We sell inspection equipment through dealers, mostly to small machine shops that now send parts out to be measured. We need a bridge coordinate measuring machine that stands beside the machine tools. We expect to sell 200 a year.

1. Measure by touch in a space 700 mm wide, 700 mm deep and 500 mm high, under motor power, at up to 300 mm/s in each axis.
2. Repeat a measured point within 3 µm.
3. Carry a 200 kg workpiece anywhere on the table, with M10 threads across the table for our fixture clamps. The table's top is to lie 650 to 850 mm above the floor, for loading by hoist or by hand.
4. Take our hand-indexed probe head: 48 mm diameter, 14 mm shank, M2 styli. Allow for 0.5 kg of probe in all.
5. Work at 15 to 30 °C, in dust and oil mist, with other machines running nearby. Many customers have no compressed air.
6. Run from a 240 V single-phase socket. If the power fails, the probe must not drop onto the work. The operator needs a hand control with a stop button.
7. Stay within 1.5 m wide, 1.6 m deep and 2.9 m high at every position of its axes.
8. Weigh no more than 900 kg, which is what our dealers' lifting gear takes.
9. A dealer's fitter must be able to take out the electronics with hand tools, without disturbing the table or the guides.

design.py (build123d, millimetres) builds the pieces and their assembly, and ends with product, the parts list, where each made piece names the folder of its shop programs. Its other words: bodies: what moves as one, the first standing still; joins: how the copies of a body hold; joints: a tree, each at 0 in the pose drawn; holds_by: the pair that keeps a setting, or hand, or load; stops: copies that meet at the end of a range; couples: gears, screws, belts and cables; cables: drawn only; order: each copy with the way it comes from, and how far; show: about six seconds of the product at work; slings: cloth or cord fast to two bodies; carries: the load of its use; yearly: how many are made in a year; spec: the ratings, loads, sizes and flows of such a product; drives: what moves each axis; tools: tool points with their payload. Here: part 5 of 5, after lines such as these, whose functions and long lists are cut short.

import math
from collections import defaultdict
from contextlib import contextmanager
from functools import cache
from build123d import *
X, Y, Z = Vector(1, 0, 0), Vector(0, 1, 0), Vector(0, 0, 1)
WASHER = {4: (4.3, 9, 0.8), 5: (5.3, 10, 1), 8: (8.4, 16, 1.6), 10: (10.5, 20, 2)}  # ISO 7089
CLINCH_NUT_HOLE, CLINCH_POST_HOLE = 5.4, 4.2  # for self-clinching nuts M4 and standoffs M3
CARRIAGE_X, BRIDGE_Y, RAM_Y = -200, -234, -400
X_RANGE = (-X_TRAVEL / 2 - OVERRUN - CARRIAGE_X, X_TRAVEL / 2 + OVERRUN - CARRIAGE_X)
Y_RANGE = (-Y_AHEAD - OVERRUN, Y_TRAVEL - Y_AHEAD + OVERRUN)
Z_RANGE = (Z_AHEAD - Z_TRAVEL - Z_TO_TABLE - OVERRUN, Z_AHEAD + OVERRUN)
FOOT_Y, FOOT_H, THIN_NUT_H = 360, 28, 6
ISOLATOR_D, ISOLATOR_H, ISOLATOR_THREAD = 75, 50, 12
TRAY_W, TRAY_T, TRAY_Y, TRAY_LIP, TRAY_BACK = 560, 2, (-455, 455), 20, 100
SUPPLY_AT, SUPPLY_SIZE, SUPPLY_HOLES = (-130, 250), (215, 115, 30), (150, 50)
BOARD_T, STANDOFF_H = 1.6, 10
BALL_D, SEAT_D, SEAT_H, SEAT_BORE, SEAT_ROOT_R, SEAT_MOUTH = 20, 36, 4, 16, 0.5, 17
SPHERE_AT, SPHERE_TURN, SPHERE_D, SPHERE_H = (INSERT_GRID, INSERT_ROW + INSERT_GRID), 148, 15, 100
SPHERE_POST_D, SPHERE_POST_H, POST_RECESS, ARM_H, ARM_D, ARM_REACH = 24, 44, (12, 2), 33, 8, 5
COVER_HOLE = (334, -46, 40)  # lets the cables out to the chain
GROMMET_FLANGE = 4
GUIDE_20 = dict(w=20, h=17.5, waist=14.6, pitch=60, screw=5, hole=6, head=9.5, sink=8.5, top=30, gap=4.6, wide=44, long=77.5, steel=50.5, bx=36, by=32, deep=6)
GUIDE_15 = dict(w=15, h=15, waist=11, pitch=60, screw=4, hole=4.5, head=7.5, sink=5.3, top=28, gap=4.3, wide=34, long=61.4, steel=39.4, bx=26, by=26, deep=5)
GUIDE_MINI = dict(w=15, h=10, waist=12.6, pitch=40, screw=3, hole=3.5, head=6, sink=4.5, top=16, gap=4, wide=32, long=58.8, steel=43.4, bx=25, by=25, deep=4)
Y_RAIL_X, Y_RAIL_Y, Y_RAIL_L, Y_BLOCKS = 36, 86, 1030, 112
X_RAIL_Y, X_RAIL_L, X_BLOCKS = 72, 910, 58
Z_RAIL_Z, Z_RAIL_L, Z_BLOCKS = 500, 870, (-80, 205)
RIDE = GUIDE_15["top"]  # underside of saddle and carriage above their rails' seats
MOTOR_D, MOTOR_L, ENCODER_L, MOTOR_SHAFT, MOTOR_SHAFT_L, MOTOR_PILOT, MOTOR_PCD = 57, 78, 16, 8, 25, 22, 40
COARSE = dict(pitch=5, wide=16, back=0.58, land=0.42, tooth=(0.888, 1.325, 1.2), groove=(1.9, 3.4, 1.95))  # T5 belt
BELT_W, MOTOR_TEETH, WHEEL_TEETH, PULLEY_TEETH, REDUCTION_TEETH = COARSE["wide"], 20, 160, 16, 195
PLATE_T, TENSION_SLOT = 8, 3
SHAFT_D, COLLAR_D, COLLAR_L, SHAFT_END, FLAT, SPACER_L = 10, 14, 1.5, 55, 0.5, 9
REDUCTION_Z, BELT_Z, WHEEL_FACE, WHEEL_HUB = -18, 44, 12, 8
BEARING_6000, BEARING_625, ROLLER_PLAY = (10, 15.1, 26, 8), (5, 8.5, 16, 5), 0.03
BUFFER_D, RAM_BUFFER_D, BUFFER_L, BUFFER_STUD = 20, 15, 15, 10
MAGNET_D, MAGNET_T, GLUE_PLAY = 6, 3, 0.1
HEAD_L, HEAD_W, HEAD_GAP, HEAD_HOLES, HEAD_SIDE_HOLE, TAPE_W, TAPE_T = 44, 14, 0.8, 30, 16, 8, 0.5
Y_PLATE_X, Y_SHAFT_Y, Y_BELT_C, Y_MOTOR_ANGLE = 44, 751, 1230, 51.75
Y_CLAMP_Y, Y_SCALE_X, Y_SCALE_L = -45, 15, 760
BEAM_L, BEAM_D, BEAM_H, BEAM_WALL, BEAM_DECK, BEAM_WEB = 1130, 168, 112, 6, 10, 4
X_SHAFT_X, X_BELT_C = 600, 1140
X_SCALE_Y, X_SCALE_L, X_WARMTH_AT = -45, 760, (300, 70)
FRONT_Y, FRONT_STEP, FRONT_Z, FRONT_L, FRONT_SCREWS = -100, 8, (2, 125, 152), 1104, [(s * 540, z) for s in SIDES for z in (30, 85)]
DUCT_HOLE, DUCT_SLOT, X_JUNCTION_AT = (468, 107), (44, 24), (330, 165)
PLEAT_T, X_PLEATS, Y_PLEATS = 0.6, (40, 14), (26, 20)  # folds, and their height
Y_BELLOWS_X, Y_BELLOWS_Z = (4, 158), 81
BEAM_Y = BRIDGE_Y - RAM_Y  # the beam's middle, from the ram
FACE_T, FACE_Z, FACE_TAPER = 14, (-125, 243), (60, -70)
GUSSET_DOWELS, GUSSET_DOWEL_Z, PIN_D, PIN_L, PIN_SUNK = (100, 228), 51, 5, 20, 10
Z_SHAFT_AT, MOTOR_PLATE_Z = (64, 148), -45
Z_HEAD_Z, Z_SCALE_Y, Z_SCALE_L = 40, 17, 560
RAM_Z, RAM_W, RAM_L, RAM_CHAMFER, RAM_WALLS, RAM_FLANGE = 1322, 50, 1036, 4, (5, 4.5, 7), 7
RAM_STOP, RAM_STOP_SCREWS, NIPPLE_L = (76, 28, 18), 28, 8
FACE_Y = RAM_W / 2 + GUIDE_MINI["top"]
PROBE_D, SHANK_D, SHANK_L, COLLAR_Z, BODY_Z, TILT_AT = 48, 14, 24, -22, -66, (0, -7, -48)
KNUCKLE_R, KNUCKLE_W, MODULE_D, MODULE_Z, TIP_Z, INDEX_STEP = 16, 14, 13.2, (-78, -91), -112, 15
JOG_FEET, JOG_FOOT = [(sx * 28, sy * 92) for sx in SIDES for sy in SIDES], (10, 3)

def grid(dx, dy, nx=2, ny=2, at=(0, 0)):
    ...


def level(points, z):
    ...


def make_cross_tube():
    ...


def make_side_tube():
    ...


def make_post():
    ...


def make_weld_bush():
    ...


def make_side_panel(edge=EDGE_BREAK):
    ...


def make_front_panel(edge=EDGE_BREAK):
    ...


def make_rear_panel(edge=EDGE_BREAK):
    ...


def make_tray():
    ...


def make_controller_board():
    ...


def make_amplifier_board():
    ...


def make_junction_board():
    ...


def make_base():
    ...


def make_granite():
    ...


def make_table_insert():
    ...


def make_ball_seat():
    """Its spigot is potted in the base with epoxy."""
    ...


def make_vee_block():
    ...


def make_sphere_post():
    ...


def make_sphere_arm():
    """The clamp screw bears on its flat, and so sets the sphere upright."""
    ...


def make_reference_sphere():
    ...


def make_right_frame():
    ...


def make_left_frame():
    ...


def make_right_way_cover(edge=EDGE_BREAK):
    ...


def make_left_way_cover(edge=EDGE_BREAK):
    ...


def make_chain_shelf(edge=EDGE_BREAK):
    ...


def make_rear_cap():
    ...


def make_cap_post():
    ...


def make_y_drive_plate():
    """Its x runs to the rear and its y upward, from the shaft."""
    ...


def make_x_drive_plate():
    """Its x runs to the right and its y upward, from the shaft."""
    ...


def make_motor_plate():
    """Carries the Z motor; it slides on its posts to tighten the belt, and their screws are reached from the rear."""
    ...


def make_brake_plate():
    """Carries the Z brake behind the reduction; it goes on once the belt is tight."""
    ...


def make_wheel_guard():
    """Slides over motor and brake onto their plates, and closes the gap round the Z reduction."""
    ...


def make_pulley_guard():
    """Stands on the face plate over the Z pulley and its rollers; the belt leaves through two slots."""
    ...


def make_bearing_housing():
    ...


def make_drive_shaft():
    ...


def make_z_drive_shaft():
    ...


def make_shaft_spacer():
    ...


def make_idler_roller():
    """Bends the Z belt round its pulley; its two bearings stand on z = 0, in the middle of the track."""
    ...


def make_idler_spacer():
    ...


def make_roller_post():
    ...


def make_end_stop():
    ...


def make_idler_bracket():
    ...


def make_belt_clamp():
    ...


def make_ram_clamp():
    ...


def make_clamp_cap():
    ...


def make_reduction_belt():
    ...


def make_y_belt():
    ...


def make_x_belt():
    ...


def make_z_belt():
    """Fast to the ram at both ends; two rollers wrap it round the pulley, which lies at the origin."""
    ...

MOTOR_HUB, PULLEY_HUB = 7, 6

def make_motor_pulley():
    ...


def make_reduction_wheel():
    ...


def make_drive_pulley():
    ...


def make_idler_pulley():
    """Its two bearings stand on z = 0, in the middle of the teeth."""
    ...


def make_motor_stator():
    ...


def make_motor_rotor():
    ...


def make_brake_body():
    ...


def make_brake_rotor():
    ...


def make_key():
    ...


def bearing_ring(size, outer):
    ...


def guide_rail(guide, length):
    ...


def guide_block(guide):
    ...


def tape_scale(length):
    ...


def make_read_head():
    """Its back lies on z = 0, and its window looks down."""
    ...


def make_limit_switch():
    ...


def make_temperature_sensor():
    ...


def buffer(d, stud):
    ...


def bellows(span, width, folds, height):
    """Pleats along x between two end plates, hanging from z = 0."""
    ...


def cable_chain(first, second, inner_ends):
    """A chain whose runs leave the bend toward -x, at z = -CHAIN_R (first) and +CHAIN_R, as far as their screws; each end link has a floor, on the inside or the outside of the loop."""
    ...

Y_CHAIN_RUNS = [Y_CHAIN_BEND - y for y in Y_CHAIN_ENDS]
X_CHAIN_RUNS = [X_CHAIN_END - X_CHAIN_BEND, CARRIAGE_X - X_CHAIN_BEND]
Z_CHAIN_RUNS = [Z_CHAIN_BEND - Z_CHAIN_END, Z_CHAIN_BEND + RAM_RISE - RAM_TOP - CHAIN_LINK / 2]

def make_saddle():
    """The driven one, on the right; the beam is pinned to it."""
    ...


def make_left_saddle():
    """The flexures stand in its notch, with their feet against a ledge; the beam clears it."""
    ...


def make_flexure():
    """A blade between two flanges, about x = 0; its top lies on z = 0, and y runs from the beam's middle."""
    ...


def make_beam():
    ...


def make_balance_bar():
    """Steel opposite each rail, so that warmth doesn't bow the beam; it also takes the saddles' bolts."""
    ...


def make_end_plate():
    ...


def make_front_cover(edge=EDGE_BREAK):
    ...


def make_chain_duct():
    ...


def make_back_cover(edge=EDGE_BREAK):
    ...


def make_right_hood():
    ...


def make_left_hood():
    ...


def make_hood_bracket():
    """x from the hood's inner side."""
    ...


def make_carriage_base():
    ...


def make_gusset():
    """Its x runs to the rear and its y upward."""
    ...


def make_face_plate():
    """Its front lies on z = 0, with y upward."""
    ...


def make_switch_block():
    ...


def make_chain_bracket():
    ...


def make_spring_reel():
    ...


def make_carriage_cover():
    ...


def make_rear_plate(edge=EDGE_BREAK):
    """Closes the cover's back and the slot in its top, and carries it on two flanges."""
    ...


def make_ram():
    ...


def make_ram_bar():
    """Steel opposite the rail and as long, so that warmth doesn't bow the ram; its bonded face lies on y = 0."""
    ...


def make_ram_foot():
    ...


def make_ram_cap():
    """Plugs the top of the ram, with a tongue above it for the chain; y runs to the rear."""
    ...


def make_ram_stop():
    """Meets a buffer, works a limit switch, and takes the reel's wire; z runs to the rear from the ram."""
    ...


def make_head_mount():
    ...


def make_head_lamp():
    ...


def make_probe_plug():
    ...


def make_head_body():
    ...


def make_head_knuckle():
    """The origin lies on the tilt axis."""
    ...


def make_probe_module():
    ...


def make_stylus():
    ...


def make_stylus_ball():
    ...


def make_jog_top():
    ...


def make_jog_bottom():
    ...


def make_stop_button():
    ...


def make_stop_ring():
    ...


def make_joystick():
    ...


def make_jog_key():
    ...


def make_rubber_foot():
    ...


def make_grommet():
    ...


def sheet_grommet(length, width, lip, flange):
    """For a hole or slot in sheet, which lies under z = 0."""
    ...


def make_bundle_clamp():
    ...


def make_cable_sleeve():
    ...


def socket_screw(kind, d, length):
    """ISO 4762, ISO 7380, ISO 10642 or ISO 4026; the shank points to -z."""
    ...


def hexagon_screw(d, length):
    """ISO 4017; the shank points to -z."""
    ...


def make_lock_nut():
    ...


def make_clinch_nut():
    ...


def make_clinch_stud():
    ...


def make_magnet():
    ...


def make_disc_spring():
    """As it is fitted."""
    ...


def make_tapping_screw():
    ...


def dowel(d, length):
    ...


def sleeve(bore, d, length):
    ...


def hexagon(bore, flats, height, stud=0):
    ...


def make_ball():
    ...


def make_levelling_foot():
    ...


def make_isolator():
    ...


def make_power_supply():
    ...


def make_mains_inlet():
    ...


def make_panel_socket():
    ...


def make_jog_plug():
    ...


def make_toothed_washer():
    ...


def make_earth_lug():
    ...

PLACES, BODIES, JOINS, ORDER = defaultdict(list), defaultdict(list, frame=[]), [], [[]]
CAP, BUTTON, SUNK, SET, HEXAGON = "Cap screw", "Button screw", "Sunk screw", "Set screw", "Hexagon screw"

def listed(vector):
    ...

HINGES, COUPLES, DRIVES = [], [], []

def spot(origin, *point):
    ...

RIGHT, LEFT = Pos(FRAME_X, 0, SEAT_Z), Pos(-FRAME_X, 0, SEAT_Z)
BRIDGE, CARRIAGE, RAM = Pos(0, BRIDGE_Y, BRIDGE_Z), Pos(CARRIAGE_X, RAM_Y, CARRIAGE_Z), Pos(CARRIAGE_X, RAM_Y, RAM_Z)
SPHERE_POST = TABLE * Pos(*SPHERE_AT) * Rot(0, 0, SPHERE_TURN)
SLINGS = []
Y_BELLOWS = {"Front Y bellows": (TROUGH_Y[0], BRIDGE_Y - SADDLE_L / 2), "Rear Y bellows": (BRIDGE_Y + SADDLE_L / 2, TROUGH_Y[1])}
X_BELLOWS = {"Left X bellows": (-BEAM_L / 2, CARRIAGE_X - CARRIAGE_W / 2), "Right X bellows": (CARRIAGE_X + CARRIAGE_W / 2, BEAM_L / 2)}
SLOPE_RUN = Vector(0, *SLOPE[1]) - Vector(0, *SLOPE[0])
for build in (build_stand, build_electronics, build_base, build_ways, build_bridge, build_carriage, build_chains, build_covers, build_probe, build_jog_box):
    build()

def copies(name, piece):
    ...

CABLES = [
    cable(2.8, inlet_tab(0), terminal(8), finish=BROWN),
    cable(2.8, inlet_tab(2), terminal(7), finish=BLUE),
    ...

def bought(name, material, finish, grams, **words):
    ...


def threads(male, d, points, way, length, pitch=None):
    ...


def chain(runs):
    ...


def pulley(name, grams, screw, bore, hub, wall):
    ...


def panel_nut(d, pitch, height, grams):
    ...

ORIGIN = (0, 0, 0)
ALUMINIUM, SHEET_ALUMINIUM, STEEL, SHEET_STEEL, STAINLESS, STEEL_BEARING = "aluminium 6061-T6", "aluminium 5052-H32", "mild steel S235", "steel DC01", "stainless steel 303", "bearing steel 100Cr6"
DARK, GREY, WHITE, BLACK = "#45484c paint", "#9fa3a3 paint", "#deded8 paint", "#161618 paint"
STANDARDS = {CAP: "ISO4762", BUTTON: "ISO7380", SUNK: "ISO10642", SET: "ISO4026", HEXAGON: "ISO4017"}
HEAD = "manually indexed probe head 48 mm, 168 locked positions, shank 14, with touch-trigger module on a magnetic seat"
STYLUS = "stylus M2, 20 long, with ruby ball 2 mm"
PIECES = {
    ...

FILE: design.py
    "Motor pulley": pulley(f"timing pulley GT2, {MOTOR_TEETH} teeth, 10 mm belt, bore 8", 6, 3, MOTOR_SHAFT, MOTOR_HUB, 4),
    "Reduction wheel": pulley(f"timing pulley GT2, {WHEEL_TEETH} teeth, 10 mm belt, bore 10", 125, 4, SHAFT_D, WHEEL_HUB, 7),
    "Drive pulley": pulley(f"timing pulley T5, {PULLEY_TEETH} teeth, {BELT_W} mm belt, bore 10", 25, 4, SHAFT_D, PULLEY_HUB, 4),
    "Idler pulley": bought(f"toothed idler pulley T5, {PULLEY_TEETH} teeth, {BELT_W} mm belt, flanged, bored for two bearings 625", ALUMINIUM, "aluminium", 15),
    "Reduction belt": bought(f"timing belt GT2, 10 wide, endless, {REDUCTION_TEETH} teeth", "rubber", "black rubber", 6),
    **{f"{axis} belt": bought(f"timing belt T5, {BELT_W} wide, steel cords, endless, {round(2 * centres / COARSE['pitch']) + PULLEY_TEETH} teeth", "TPU", "black rubber", round(centres / 14))
       for axis, centres in (("Y", Y_BELT_C), ("X", X_BELT_C))},
    "Z belt": bought(f"timing belt T5, {BELT_W} wide, steel cords, open", "TPU", "black rubber", 36),
    **{f"{part} ring {number}": {"bought": f"BEARING {number}"} for part in ("Inner", "Outer") for number in (6000, 625)},
    "Y chain": chain(Y_CHAIN_RUNS), "X chain": chain(X_CHAIN_RUNS), "Z chain": chain(Z_CHAIN_RUNS),
    **{name: bought(f"pleated way cover, coated fabric, {folds} folds of {height}, with end plates", "fabric", "#1a1a1c plastic", 6 * folds, flexible=True)
       for names, (folds, height) in ((Y_BELLOWS, Y_PLEATS), (X_BELLOWS, X_PLEATS)) for name in names},  # a stiffener in each fold, whose legs slide on deck or beam, is left undrawn
    "Head mount": bought(HEAD, ALUMINIUM, BLACK, 85), "Head lamp": bought(HEAD, "PC", "#d02018 plastic", 0.1),
    "Head body": bought(HEAD, ALUMINIUM, BLACK, 95), "Head knuckle": bought(HEAD, STAINLESS, "stainless steel", 30),
    "Probe plug": bought("probe lead plug, 5-pin DIN, keyed, moulded on", "PVC", "black plastic", 6),
    "Probe module": bought(HEAD, STAINLESS, "stainless steel", 9, threads=threads(False, 2, [(0, 0, MODULE_Z[1] - MODULE_Z[0])], Z, 4)),
    "Stylus": bought(STYLUS, STAINLESS, "stainless steel", 0.5, threads=threads(True, 2, [ORIGIN], Z, 3)),
    "Stylus ball": bought(STYLUS, "glass", "#c01830 plastic", 0.02),
    "Reference sphere": bought(f"calibration sphere {SPHERE_D} mm on a stem, M3", STEEL_BEARING, "chrome", 20, threads=threads(True, 3, [(0, 0, ARM_D / 2)], -Z, ARM_D / 2 + 2)),
    "Support ball": {"bought": f"BALL {BALL_D}"},
    "Levelling foot": bought("levelling foot M12 x 50, base 50, 450 kg", STEEL, "zinc steel", 84, threads=threads(True, 12, [ORIGIN], Z, 50)),
    "Isolator": bought("rubber buffer mount 75 x 50 M12, stud 37 mm and tapped hole", "rubber", "black rubber", 464,
                       threads=threads(True, 12, [ORIGIN], -Z, 37) + threads(False, 12, [(0, 0, ISOLATOR_H)], -Z, ISOLATOR_THREAD)),
    "Power supply": bought("enclosed power supply 24 V 350 W, 14.6 A, 215 x 115 x 30", SHEET_ALUMINIUM, "aluminium", 760, threads=threads(False, 4, level(grid(*SUPPLY_HOLES), 0), Z, 5)),
    "Mains inlet": bought("IEC appliance inlet with switch and fuse, C14, 10 A, screwed", "PA6", "black plastic", 30),
    "Earth lug": bought("ring terminal M4, 1.5 mm2", "copper", "tin", 1),
    "Panel socket": bought("circular connector M16, 14 pins, panel, front mount, 60 V, 3 A", "zinc", "nickel", 18, threads=threads(True, 16, [ORIGIN], -Z, 14, 1)),
    "Jog plug": bought("circular plug M16, 14 pins, keyed, 60 V, 3 A", "zinc", "black plastic", 24),
    "Stop button": bought("emergency stop button 16 mm, 30 mm head, twist release, 2 NC", "PC", "#c8201a plastic", 16, threads=threads(True, 16, [ORIGIN], -Z, 9.5, 1)),
    "Stop ring": bought("emergency stop legend ring 16 x 45", "ABS", "#e8c020 plastic", 1),
    "Joystick": bought("three-axis Hall-effect joystick 30 mm, 5 V, self-centring", "PA6", "black plastic", 60, threads=threads(True, 30, [ORIGIN], -Z, 10, 1.5)),
    "Jog key": bought("sealed key with raised cap, M12 x 1, momentary, 24 V", "PA6", "#8c9094 plastic", 6, threads=threads(True, 12, [ORIGIN], -Z, 10, 1)),
    "Grommet": bought("push-in cable grommet for 3 mm cable, hole 6", "rubber", "black rubber", 0.3),
    "Shelf grommet": bought("rubber grommet for a 40 mm hole, 40 x 32, 2 mm panel", "rubber", "black rubber", 7, flexible=True),
    "Duct grommet": bought("oval rubber grommet for a 44 x 24 slot, 2 mm panel", "rubber", "black rubber", 2, flexible=True),
    "Bundle clamp": bought("flat cable clamp, foam-lined, 46 wide, for two screws M4", "PA6", "black plastic", 5),
    "Toothed washer": bought("toothed lock washer DIN 6798 A 4.3", "spring steel", "zinc steel", 0.1),
    "Cable sleeve": bought("strain relief sleeve for 5 mm cable, hole 8", "rubber", "black rubber", 2),
    "Panel nut M12": panel_nut(12, 1, 3, 1.4), "Panel nut M16": panel_nut(16, 1, 3, 2.8), "Panel nut M30": panel_nut(30, 1.5, 4, 14),
    "Standoff": bought("hexagon standoff M3x10+6", "brass C360", "nickel", 2, threads=threads(True, 3, [ORIGIN], -Z, 6) + threads(False, 3, [(0, 0, STANDOFF_H)], -Z, 7)),
    "Cover spacer": bought("aluminium round spacer M4 x 16, plain, outside 8", ALUMINIUM, "aluminium", 1.5),
    "Head spacer": bought("aluminium round spacer M3 x 17, plain, outside 6", ALUMINIUM, "aluminium", 1),
    "Motor plate spacer": bought("stainless round spacer M5 x 23, plain, outside 10", STAINLESS, "stainless steel", 10),  # keeps the warmth of motor and brake from the face plate
    "Clinch nut": {"bought": "CLINCH M4"}, "Clinch standoff": {"bought": f"STANDOFF M3x{TRAY_T + STANDOFF_H}"}, "Clinch stud": {"bought": "STUD M4x8", "finish": DARK},
    "Nut M4": {"bought": "ISO4032 M4"}, "Lock nut": {"bought": "ISO10511 M3"}, "Thin nut M8": {"bought": "ISO4035 M8x1"}, "Thin nut M12": {"bought": "ISO4035 M12"},
    **{f"Washer M{d}": {"bought": f"ISO7089 M{d}"} for d in WASHER},
    "Magnet": {"bought": f"MAGNET {MAGNET_D}x{MAGNET_T}"},
    "Dowel 10x30": {"bought": "ISO2338 10x30"}, "Dowel 8x20": {"bought": "ISO2338 8x20"}, "Dowel 5x20": {"bought": f"ISO2338 {PIN_D}x{PIN_L}"},
    "Rubber foot": {"bought": f"FOOT {JOG_FOOT[0]}x{JOG_FOOT[1]}"}, "Tapping screw": {"bought": "TAPPING 2.9x13"},
    **{name: {"bought": f"{standard} {name.split()[-1]}"} for kind, standard in STANDARDS.items() for name in PLACES if name.startswith(kind)},
}

TIP = spot(RAM, 0, TILT_AT[1], TIP_Z)
TO_SPHERE = spot(SPHERE_POST, SPHERE_POST_D / 2 + ARM_REACH, 0, SPHERE_H) - TIP
TOUCH = SPHERE_D / 2 + 1.1
SLIDES = {"y": ("frame", "bridge", Y, Y_RANGE, spot(RIGHT, Y_RAIL_X, BRIDGE_Y, RIDE)), "x": ("bridge", "carriage", X, X_RANGE, spot(CARRIAGE, 0, BEAM_Y, 0)),
          "z": ("carriage", "ram", Z, Z_RANGE, spot(CARRIAGE, 0, RAM_W / 2, sum(Z_BLOCKS) / 2))}
TURNS_A_MM = 360 / (PULLEY_TEETH * COARSE["pitch"])


def visit(dx, dy, dz, seconds):
    return {"move": dict(zip("xyz", listed(TO_SPHERE + Vector(dx, dy, dz)))), "seconds": seconds}


if __name__ == "__main__":
    assembly = Compound(children=[
        *copies("Cross tube", make_cross_tube()),  # Cross tube
        *copies("Side tube", make_side_tube()),  # Side tube
        *copies("Post", make_post()),  # Post
        *copies("Weld bush", make_weld_bush()),  # Weld bush
        *copies("Side panel", make_side_panel()),  # Side panel
        *copies("Thin nut M12", hexagon(12, 18, THIN_NUT_H)),  # Thin nut M12
        *copies("Levelling foot", make_levelling_foot()),  # Levelling foot
        *copies("Isolator", make_isolator()),  # Isolator
        *copies("Tray", make_tray()),  # Tray
        *copies("Clinch standoff", sleeve(3, CLINCH_POST_HOLE, TRAY_T + STANDOFF_H)),  # Clinch standoff
        *copies("Clinch stud", make_clinch_stud()),  # Clinch stud
        *copies("Toothed washer", make_toothed_washer()),  # Toothed washer
        *copies("Earth lug", make_earth_lug()),  # Earth lug
        *copies("Nut M4", hexagon(4, 7, 3.2)),  # Nut M4
        *copies("Power supply", make_power_supply()),  # Power supply
        *copies("Controller board", make_controller_board()),  # Controller board
        *copies("Amplifier board", make_amplifier_board()),  # Amplifier board
        *copies("Mains inlet", make_mains_inlet()),  # Mains inlet
        *copies("Lock nut", make_lock_nut()),  # Lock nut
        *copies("Panel socket", make_panel_socket()),  # Panel socket
        *copies("Panel nut M16", hexagon(16, 19, 3)),  # Panel nut M16
        *copies("Bundle clamp", make_bundle_clamp()),  # Bundle clamp
        *copies("Base", make_base()),  # Base
        *copies("Dowel 10x30", dowel(10, 30)),  # Dowel 10x30
        *copies("Right frame", make_right_frame()),  # Right frame
        *copies("Left frame", make_left_frame()),  # Left frame
        *copies("Ball seat", make_ball_seat()),  # Ball seat
        *copies("Support ball", make_ball()),  # Support ball
        *copies("Granite", make_granite()),  # Granite
        *copies("Table insert", make_table_insert()),  # Table insert
        *copies("Vee block", make_vee_block()),  # Vee block
        *copies("Disc spring", make_disc_spring()),  # Disc spring
        *copies("Washer M10", sleeve(*WASHER[10])),  # Washer M10
        *copies("Y scale", tape_scale(Y_SCALE_L)),  # Y scale
        *copies("Y block", guide_block(GUIDE_20)),  # Y block
        *copies("Y rail", guide_rail(GUIDE_20, Y_RAIL_L)),  # Y rail
        *copies("End stop", make_end_stop()),  # End stop
        *copies("Limit switch", make_limit_switch()),  # Limit switch
        *copies("Thin nut M8", hexagon(8, 13, 4)),  # Thin nut M8
        *copies("Buffer", buffer(BUFFER_D, 6)),  # Buffer
        *copies("Y drive plate", make_y_drive_plate()),  # Y drive plate
        *copies("Bearing housing", make_bearing_housing()),  # Bearing housing
        *copies("Inner ring 6000", bearing_ring(BEARING_6000, outer=False)),  # Inner ring 6000
        *copies("Outer ring 6000", bearing_ring(BEARING_6000, outer=True)),  # Outer ring 6000
        *copies("Drive shaft", make_drive_shaft()),  # Drive shaft
        *copies("Drive pulley", make_drive_pulley()),  # Drive pulley
        *copies("Shaft spacer", make_shaft_spacer()),  # Shaft spacer
        *copies("Reduction wheel", make_reduction_wheel()),  # Reduction wheel
        *copies("Motor stator", make_motor_stator()),  # Motor stator
        *copies("Motor rotor", make_motor_rotor()),  # Motor rotor
        *copies("Motor pulley", make_motor_pulley()),  # Motor pulley
        *copies("Washer M4", sleeve(*WASHER[4])),  # Washer M4
        *copies("Reduction belt", make_reduction_belt()),  # Reduction belt
        *copies("Idler bracket", make_idler_bracket()),  # Idler bracket
        *copies("Idler spacer", make_idler_spacer()),  # Idler spacer
        *copies("Idler pulley", make_idler_pulley()),  # Idler pulley
        *copies("Inner ring 625", bearing_ring(BEARING_625, outer=False)),  # Inner ring 625
        *copies("Outer ring 625", bearing_ring(BEARING_625, outer=True)),  # Outer ring 625
        *copies("Washer M5", sleeve(*WASHER[5])),  # Washer M5
        *copies("Standoff", hexagon(3, 5.5, STANDOFF_H, stud=6)),  # Standoff
        *copies("Junction board", make_junction_board()),  # Junction board
        *copies("Temperature sensor", make_temperature_sensor()),  # Temperature sensor
        *copies("Right way cover", make_right_way_cover()),  # Right way cover
        *copies("Left way cover", make_left_way_cover()),  # Left way cover
        *copies("Chain shelf", make_chain_shelf()),  # Chain shelf
        *copies("Clinch nut", make_clinch_nut()),  # Clinch nut
        *copies("Shelf grommet", sheet_grommet(COVER_HOLE[2], COVER_HOLE[2], GROMMET_FLANGE, GROMMET_FLANGE)),  # Shelf grommet
        *copies("Beam", make_beam()),  # Beam
        *copies("Balance bar", make_balance_bar()),  # Balance bar
        *copies("Saddle", make_saddle()),  # Saddle
        *copies("Dowel 8x20", dowel(8, 20)),  # Dowel 8x20
        *copies("Magnet", make_magnet()),  # Magnet
        *copies("Read head", make_read_head()),  # Read head
        *copies("Washer M8", sleeve(*WASHER[8])),  # Washer M8
        *copies("Flexure", make_flexure()),  # Flexure
        *copies("Left saddle", make_left_saddle()),  # Left saddle
        *copies("X block", guide_block(GUIDE_15)),  # X block
        *copies("X rail", guide_rail(GUIDE_15, X_RAIL_L)),  # X rail
        *copies("X scale", tape_scale(X_SCALE_L)),  # X scale
        *copies("Y belt", make_y_belt()),  # Y belt
        *copies("Belt clamp", make_belt_clamp()),  # Belt clamp
        *copies("Hood bracket", make_hood_bracket()),  # Hood bracket
        *copies("End plate", make_end_plate()),  # End plate
        *copies("X drive plate", make_x_drive_plate()),  # X drive plate
        *copies("Chain duct", make_chain_duct()),  # Chain duct
        *copies("Duct grommet", sheet_grommet(*DUCT_SLOT, 1, 2)),  # Duct grommet
        *copies("Cover spacer", sleeve(4.3, 8, -FRONT_Y - BEAM_D / 2)),  # Cover spacer
        *copies("Front cover", make_front_cover()),  # Front cover
        *copies("Carriage base", make_carriage_base()),  # Carriage base
        *copies("Gusset", make_gusset()),  # Gusset
        *copies("Dowel 5x20", dowel(PIN_D, PIN_L)),  # Dowel 5x20
        *copies("X belt", make_x_belt()),  # X belt
        *copies("Face plate", make_face_plate()),  # Face plate
        *copies("Ram buffer", buffer(RAM_BUFFER_D, 4)),  # Ram buffer
        *copies("Switch block", make_switch_block()),  # Switch block
        *copies("Ram", make_ram()),  # Ram
        *copies("Ram bar", make_ram_bar()),  # Ram bar
        *copies("Ram foot", make_ram_foot()),  # Ram foot
        *copies("Ram cap", make_ram_cap()),  # Ram cap
        *copies("Grommet", make_grommet()),  # Grommet
        *copies("Z block", guide_block(GUIDE_MINI)),  # Z block
        *copies("Z rail", guide_rail(GUIDE_MINI, Z_RAIL_L)),  # Z rail
        *copies("Ram stop", make_ram_stop()),  # Ram stop
        *copies("Z scale", tape_scale(Z_SCALE_L)),  # Z scale
        *copies("Ram clamp", make_ram_clamp()),  # Ram clamp
        *copies("Head spacer", sleeve(3.2, 6, FACE_Y - Z_SCALE_Y - HEAD_W / 2)),  # Head spacer
        *copies("Spring reel", make_spring_reel()),  # Spring reel
        *copies("Wire nipple", sleeve(1.5, 6, NIPPLE_L)),  # Wire nipple
        *copies("Chain bracket", make_chain_bracket()),  # Chain bracket
        *copies("Z drive shaft", make_z_drive_shaft()),  # Z drive shaft
        *copies("Roller post", make_roller_post()),  # Roller post
        *copies("Idler roller", make_idler_roller()),  # Idler roller
        *copies("Z belt", make_z_belt()),  # Z belt
        *copies("Clamp cap", make_clamp_cap()),  # Clamp cap
        *copies("Pulley guard", make_pulley_guard()),  # Pulley guard
        *copies("Motor plate spacer", sleeve(5.3, 10, -MOTOR_PLATE_Z - PLATE_T - FACE_T)),  # Motor plate spacer
        *copies("Motor plate", make_motor_plate()),  # Motor plate
        *copies("Brake plate", make_brake_plate()),  # Brake plate
        *copies("Key", make_key()),  # Key
        *copies("Brake body", make_brake_body()),  # Brake body
        *copies("Brake rotor", make_brake_rotor()),  # Brake rotor
        *copies("Wheel guard", make_wheel_guard()),  # Wheel guard
        *copies("Y chain", cable_chain(*Y_CHAIN_RUNS, (False, False))),  # Y chain
        *copies("X chain", cable_chain(*X_CHAIN_RUNS, (False, True))),  # X chain
        *copies("Z chain", cable_chain(*Z_CHAIN_RUNS, (True, True))),  # Z chain
        *copies("Front Y bellows", bellows(Y_BELLOWS["Front Y bellows"], Y_BELLOWS_X[1] - Y_BELLOWS_X[0], *Y_PLEATS)),  # Front Y bellows
        *copies("Rear Y bellows", bellows(Y_BELLOWS["Rear Y bellows"], Y_BELLOWS_X[1] - Y_BELLOWS_X[0], *Y_PLEATS)),  # Rear Y bellows
        *copies("Left X bellows", bellows(X_BELLOWS["Left X bellows"], SLOPE_RUN.length, *X_PLEATS)),  # Left X bellows
        *copies("Right X bellows", bellows(X_BELLOWS["Right X bellows"], SLOPE_RUN.length, *X_PLEATS)),  # Right X bellows
        *copies("Rear plate", make_rear_plate()),  # Rear plate
        *copies("Back cover", make_back_cover()),  # Back cover
        *copies("Carriage cover", make_carriage_cover()),  # Carriage cover
        *copies("Right hood", make_right_hood()),  # Right hood
        *copies("Cap post", make_cap_post()),  # Cap post
        *copies("Rear cap", make_rear_cap()),  # Rear cap

        *copies("Left hood", make_left_hood()),  # Left hood
        *copies("Rear panel", make_rear_panel()),  # Rear panel
        *copies("Front panel", make_front_panel()),  # Front panel
        *copies("Head mount", make_head_mount()),  # Head mount
        *copies("Head lamp", make_head_lamp()),  # Head lamp
        *copies("Head body", make_head_body()),  # Head body
        *copies("Head knuckle", make_head_knuckle()),  # Head knuckle
        *copies("Probe module", make_probe_module()),  # Probe module
        *copies("Probe plug", make_probe_plug()),  # Probe plug
        *copies("Stylus", make_stylus()),  # Stylus
        *copies("Stylus ball", make_stylus_ball()),  # Stylus ball
        *copies("Sphere post", make_sphere_post()),  # Sphere post
        *copies("Sphere arm", make_sphere_arm()),  # Sphere arm
        *copies("Reference sphere", make_reference_sphere()),  # Reference sphere
        *copies("Jog top", make_jog_top()),  # Jog top
        *copies("Stop ring", make_stop_ring()),  # Stop ring
        *copies("Stop button", make_stop_button()),  # Stop button
        *copies("Joystick", make_joystick()),  # Joystick
        *copies("Panel nut M30", hexagon(30, 36, 4)),  # Panel nut M30
        *copies("Jog key", make_jog_key()),  # Jog key
        *copies("Panel nut M12", hexagon(12, 14, 3)),  # Panel nut M12
        *copies("Cable sleeve", make_cable_sleeve()),  # Cable sleeve
        *copies("Jog bottom", make_jog_bottom()),  # Jog bottom
        *copies("Tapping screw", make_tapping_screw()),  # Tapping screw
        *copies("Rubber foot", make_rubber_foot()),  # Rubber foot
        *copies("Jog plug", make_jog_plug()),  # Jog plug
        *copies("Button screw M4x6", socket_screw(BUTTON, 4, 6)),  # Button screw M4x6
        *copies("Button screw M4x8", socket_screw(BUTTON, 4, 8)),  # Button screw M4x8
        *copies("Button screw M4x10", socket_screw(BUTTON, 4, 10)),  # Button screw M4x10
        *copies("Button screw M4x12", socket_screw(BUTTON, 4, 12)),  # Button screw M4x12
        *copies("Button screw M4x16", socket_screw(BUTTON, 4, 16)),  # Button screw M4x16
        *copies("Button screw M4x25", socket_screw(BUTTON, 4, 25)),  # Button screw M4x25
        *copies("Button screw M5x8", socket_screw(BUTTON, 5, 8)),  # Button screw M5x8
        *copies("Cap screw M3x6", socket_screw(CAP, 3, 6)),  # Cap screw M3x6
        *copies("Cap screw M3x12", socket_screw(CAP, 3, 12)),  # Cap screw M3x12
        *copies("Cap screw M3x16", socket_screw(CAP, 3, 16)),  # Cap screw M3x16
        *copies("Cap screw M3x30", socket_screw(CAP, 3, 30)),  # Cap screw M3x30
        *copies("Cap screw M3x40", socket_screw(CAP, 3, 40)),  # Cap screw M3x40
        *copies("Cap screw M4x6", socket_screw(CAP, 4, 6)),  # Cap screw M4x6
        *copies("Cap screw M4x8", socket_screw(CAP, 4, 8)),  # Cap screw M4x8
        *copies("Cap screw M4x10", socket_screw(CAP, 4, 10)),  # Cap screw M4x10
        *copies("Cap screw M4x12", socket_screw(CAP, 4, 12)),  # Cap screw M4x12
        *copies("Cap screw M4x16", socket_screw(CAP, 4, 16)),  # Cap screw M4x16
        *copies("Cap screw M4x20", socket_screw(CAP, 4, 20)),  # Cap screw M4x20
        *copies("Cap screw M4x25", socket_screw(CAP, 4, 25)),  # Cap screw M4x25
        *copies("Cap screw M4x30", socket_screw(CAP, 4, 30)),  # Cap screw M4x30
        *copies("Cap screw M4x45", socket_screw(CAP, 4, 45)),  # Cap screw M4x45
        *copies("Cap screw M5x16", socket_screw(CAP, 5, 16)),  # Cap screw M5x16
        *copies("Cap screw M5x20", socket_screw(CAP, 5, 20)),  # Cap screw M5x20
        *copies("Cap screw M5x25", socket_screw(CAP, 5, 25)),  # Cap screw M5x25
        *copies("Cap screw M5x30", socket_screw(CAP, 5, 30)),  # Cap screw M5x30
        *copies("Cap screw M5x40", socket_screw(CAP, 5, 40)),  # Cap screw M5x40
        *copies("Cap screw M5x60", socket_screw(CAP, 5, 60)),  # Cap screw M5x60
        *copies("Cap screw M6x16", socket_screw(CAP, 6, 16)),  # Cap screw M6x16
        *copies("Cap screw M8x30", socket_screw(CAP, 8, 30)),  # Cap screw M8x30
        *copies("Cap screw M8x45", socket_screw(CAP, 8, 45)),  # Cap screw M8x45
        *copies("Cap screw M10x80", socket_screw(CAP, 10, 80)),  # Cap screw M10x80
        *copies("Cap screw M12x35", socket_screw(CAP, 12, 35)),  # Cap screw M12x35
        *copies("Cap screw M12x45", socket_screw(CAP, 12, 45)),  # Cap screw M12x45
        *copies("Hexagon screw M4x16", hexagon_screw(4, 16)),  # Hexagon screw M4x16
        *copies("Set screw M3x4", socket_screw(SET, 3, 4)),  # Set screw M3x4
        *copies("Set screw M4x5", socket_screw(SET, 4, 5)),  # Set screw M4x5
        *copies("Set screw M5x12", socket_screw(SET, 5, 12)),  # Set screw M5x12
        *copies("Set screw M6x6", socket_screw(SET, 6, 6)),  # Set screw M6x6
        *copies("Sunk screw M3x10", socket_screw(SUNK, 3, 10)),  # Sunk screw M3x10
        *copies("Sunk screw M3x12", socket_screw(SUNK, 3, 12)),  # Sunk screw M3x12
        *copies("Sunk screw M4x10", socket_screw(SUNK, 4, 10)),  # Sunk screw M4x10
    ])

product = {
    "name": "Shop-floor bridge coordinate measuring machine",
    "yearly": 200,
    "pieces": PIECES,
    "bodies": dict(BODIES),
    "joins": JOINS,
    "joints": [{"name": name, "type": "slide", "on": on, "moves": moves, "at": listed(point), "axis": listed(way), "range": list(span)} for name, (on, moves, way, span, point) in SLIDES.items()] + HINGES + [
        {"name": "swivel", "type": "hinge", "on": "ram", "moves": "head", "at": listed(spot(RAM, 0, 0, COLLAR_Z)), "axis": [0, 0, 1], "range": [-180, 180], "holds_by": ["Head mount-1", "Head body-1"]},
        {"name": "tilt", "type": "hinge", "on": "head", "moves": "stylus", "at": listed(spot(RAM, *TILT_AT)), "axis": [-1, 0, 0], "range": [0, 90], "holds_by": ["Head body-1", "Head knuckle-1"]}],
    "stops": [{"joint": joint, "at": end, "between": pair} for joint, end, *pair in (
        ("y", Y_RANGE[0], "Saddle-1", "Buffer-1"), ("y", Y_RANGE[1], "Saddle-1", "Buffer-2"), ("x", X_RANGE[0], "Carriage base-1", "Buffer-3"), ("x", X_RANGE[1], "Carriage base-1", "Buffer-4"),
        ("z", Z_RANGE[1], "Ram stop-1", "Ram buffer-1"), ("z", Z_RANGE[0], "Ram stop-2", "Ram buffer-2"))],
    "couples": [{"follows": f"{axis} shaft", "drive": axis, "ratio": s * TURNS_A_MM, "between": [f"Drive pulley-{k}", clamp], "belt": f"{axis.upper()} belt-1"}
                for k, axis, s, clamp in ((1, "y", -1, "Belt clamp-1"), (2, "x", -1, "Belt clamp-2"), (3, "z", 1, "Ram clamp-1"))] + COUPLES,
    "slings": SLINGS,  # energy chains and bellows, each fast to two bodies; they roll or fold, and never come taut
    "drives": DRIVES,
    "tools": [{"on": "Stylus ball-1", "at": listed(TIP), "payload_kg": 0.5}],  # the heaviest probe that the ram takes; the stylus itself touches with 0.1 N
    # 240 V, 1.6 A: switched inlet, with a T4A fuse in its live core, to the supply (brown, blue).
    # Earth (green): the inlet to a stud of its own on the tray; from two further studs to the supply and to the stand, and from the stand to both loose panels and the base.
    # 24 V, 14.6 A: supply to the controller (red, black). Two stop relays in series pass it on as the motor rail, which is first charged through a resistor.
    # Motor rail, 3 x 4 A, 8 A peak on one axis (the pulses draw 11.5 A from the supply at the most): a 5 A fuse and one lead to each amplifier, with its command; from there 2 x 1.5 mm2 to the Y, X and Z motor.
    # Brake, 24 V, 0.62 A, held at half its voltage: a switched output on the motor rail, behind a 1 A fuse, by its own lead through the Y and X chains.
    # 24 V, 1.1 A: one trunk of twelve pairs each to the junction boards on frame, bridge and carriage, which make their own 5 V. Read heads bring their reference marks, and sensors have their own returns.
    #   frame: Y motor's encoder, two Y limit switches, temperature sensor
    #   bridge: X motor's encoder, Y read head, two X limit switches, temperature sensor
    #   carriage: Z motor's encoder, X and Z read heads, two Z limit switches, and through the Z chain the ram's temperature sensor and the probe
    # Jog box, by the orange lead: joystick and keys to the controller's inputs; each contact of the stop button opens one relay's coil, which cuts the amplifiers, brakes the motors and drops the Z brake.
    "cables": CABLES,
    "order": ORDER[0],
    "carries": [{"on": ["Granite-1"], "newtons": 2000}],
    "show": [visit(0, 0, 40, 1.5), visit(0, 0, TOUCH, 0.4), visit(-30, 0, 30, 0.3), visit(-30, 0, 0, 0.2), visit(-TOUCH, 0, 0, 0.3), visit(-60, 0, 60, 0.3), visit(180, 470, -80, 1.6),
             {"move": {"x": -120, "y": 350, "z": -100, "swivel": 90, "tilt": 90}, "seconds": 1.5}, {"move": {"x": 0, "y": 0, "z": 0, "swivel": 0, "tilt": 0}, "seconds": 1.2}],
    "spec": {"grams": 771000, "volts": 240, "watts": 350},
}
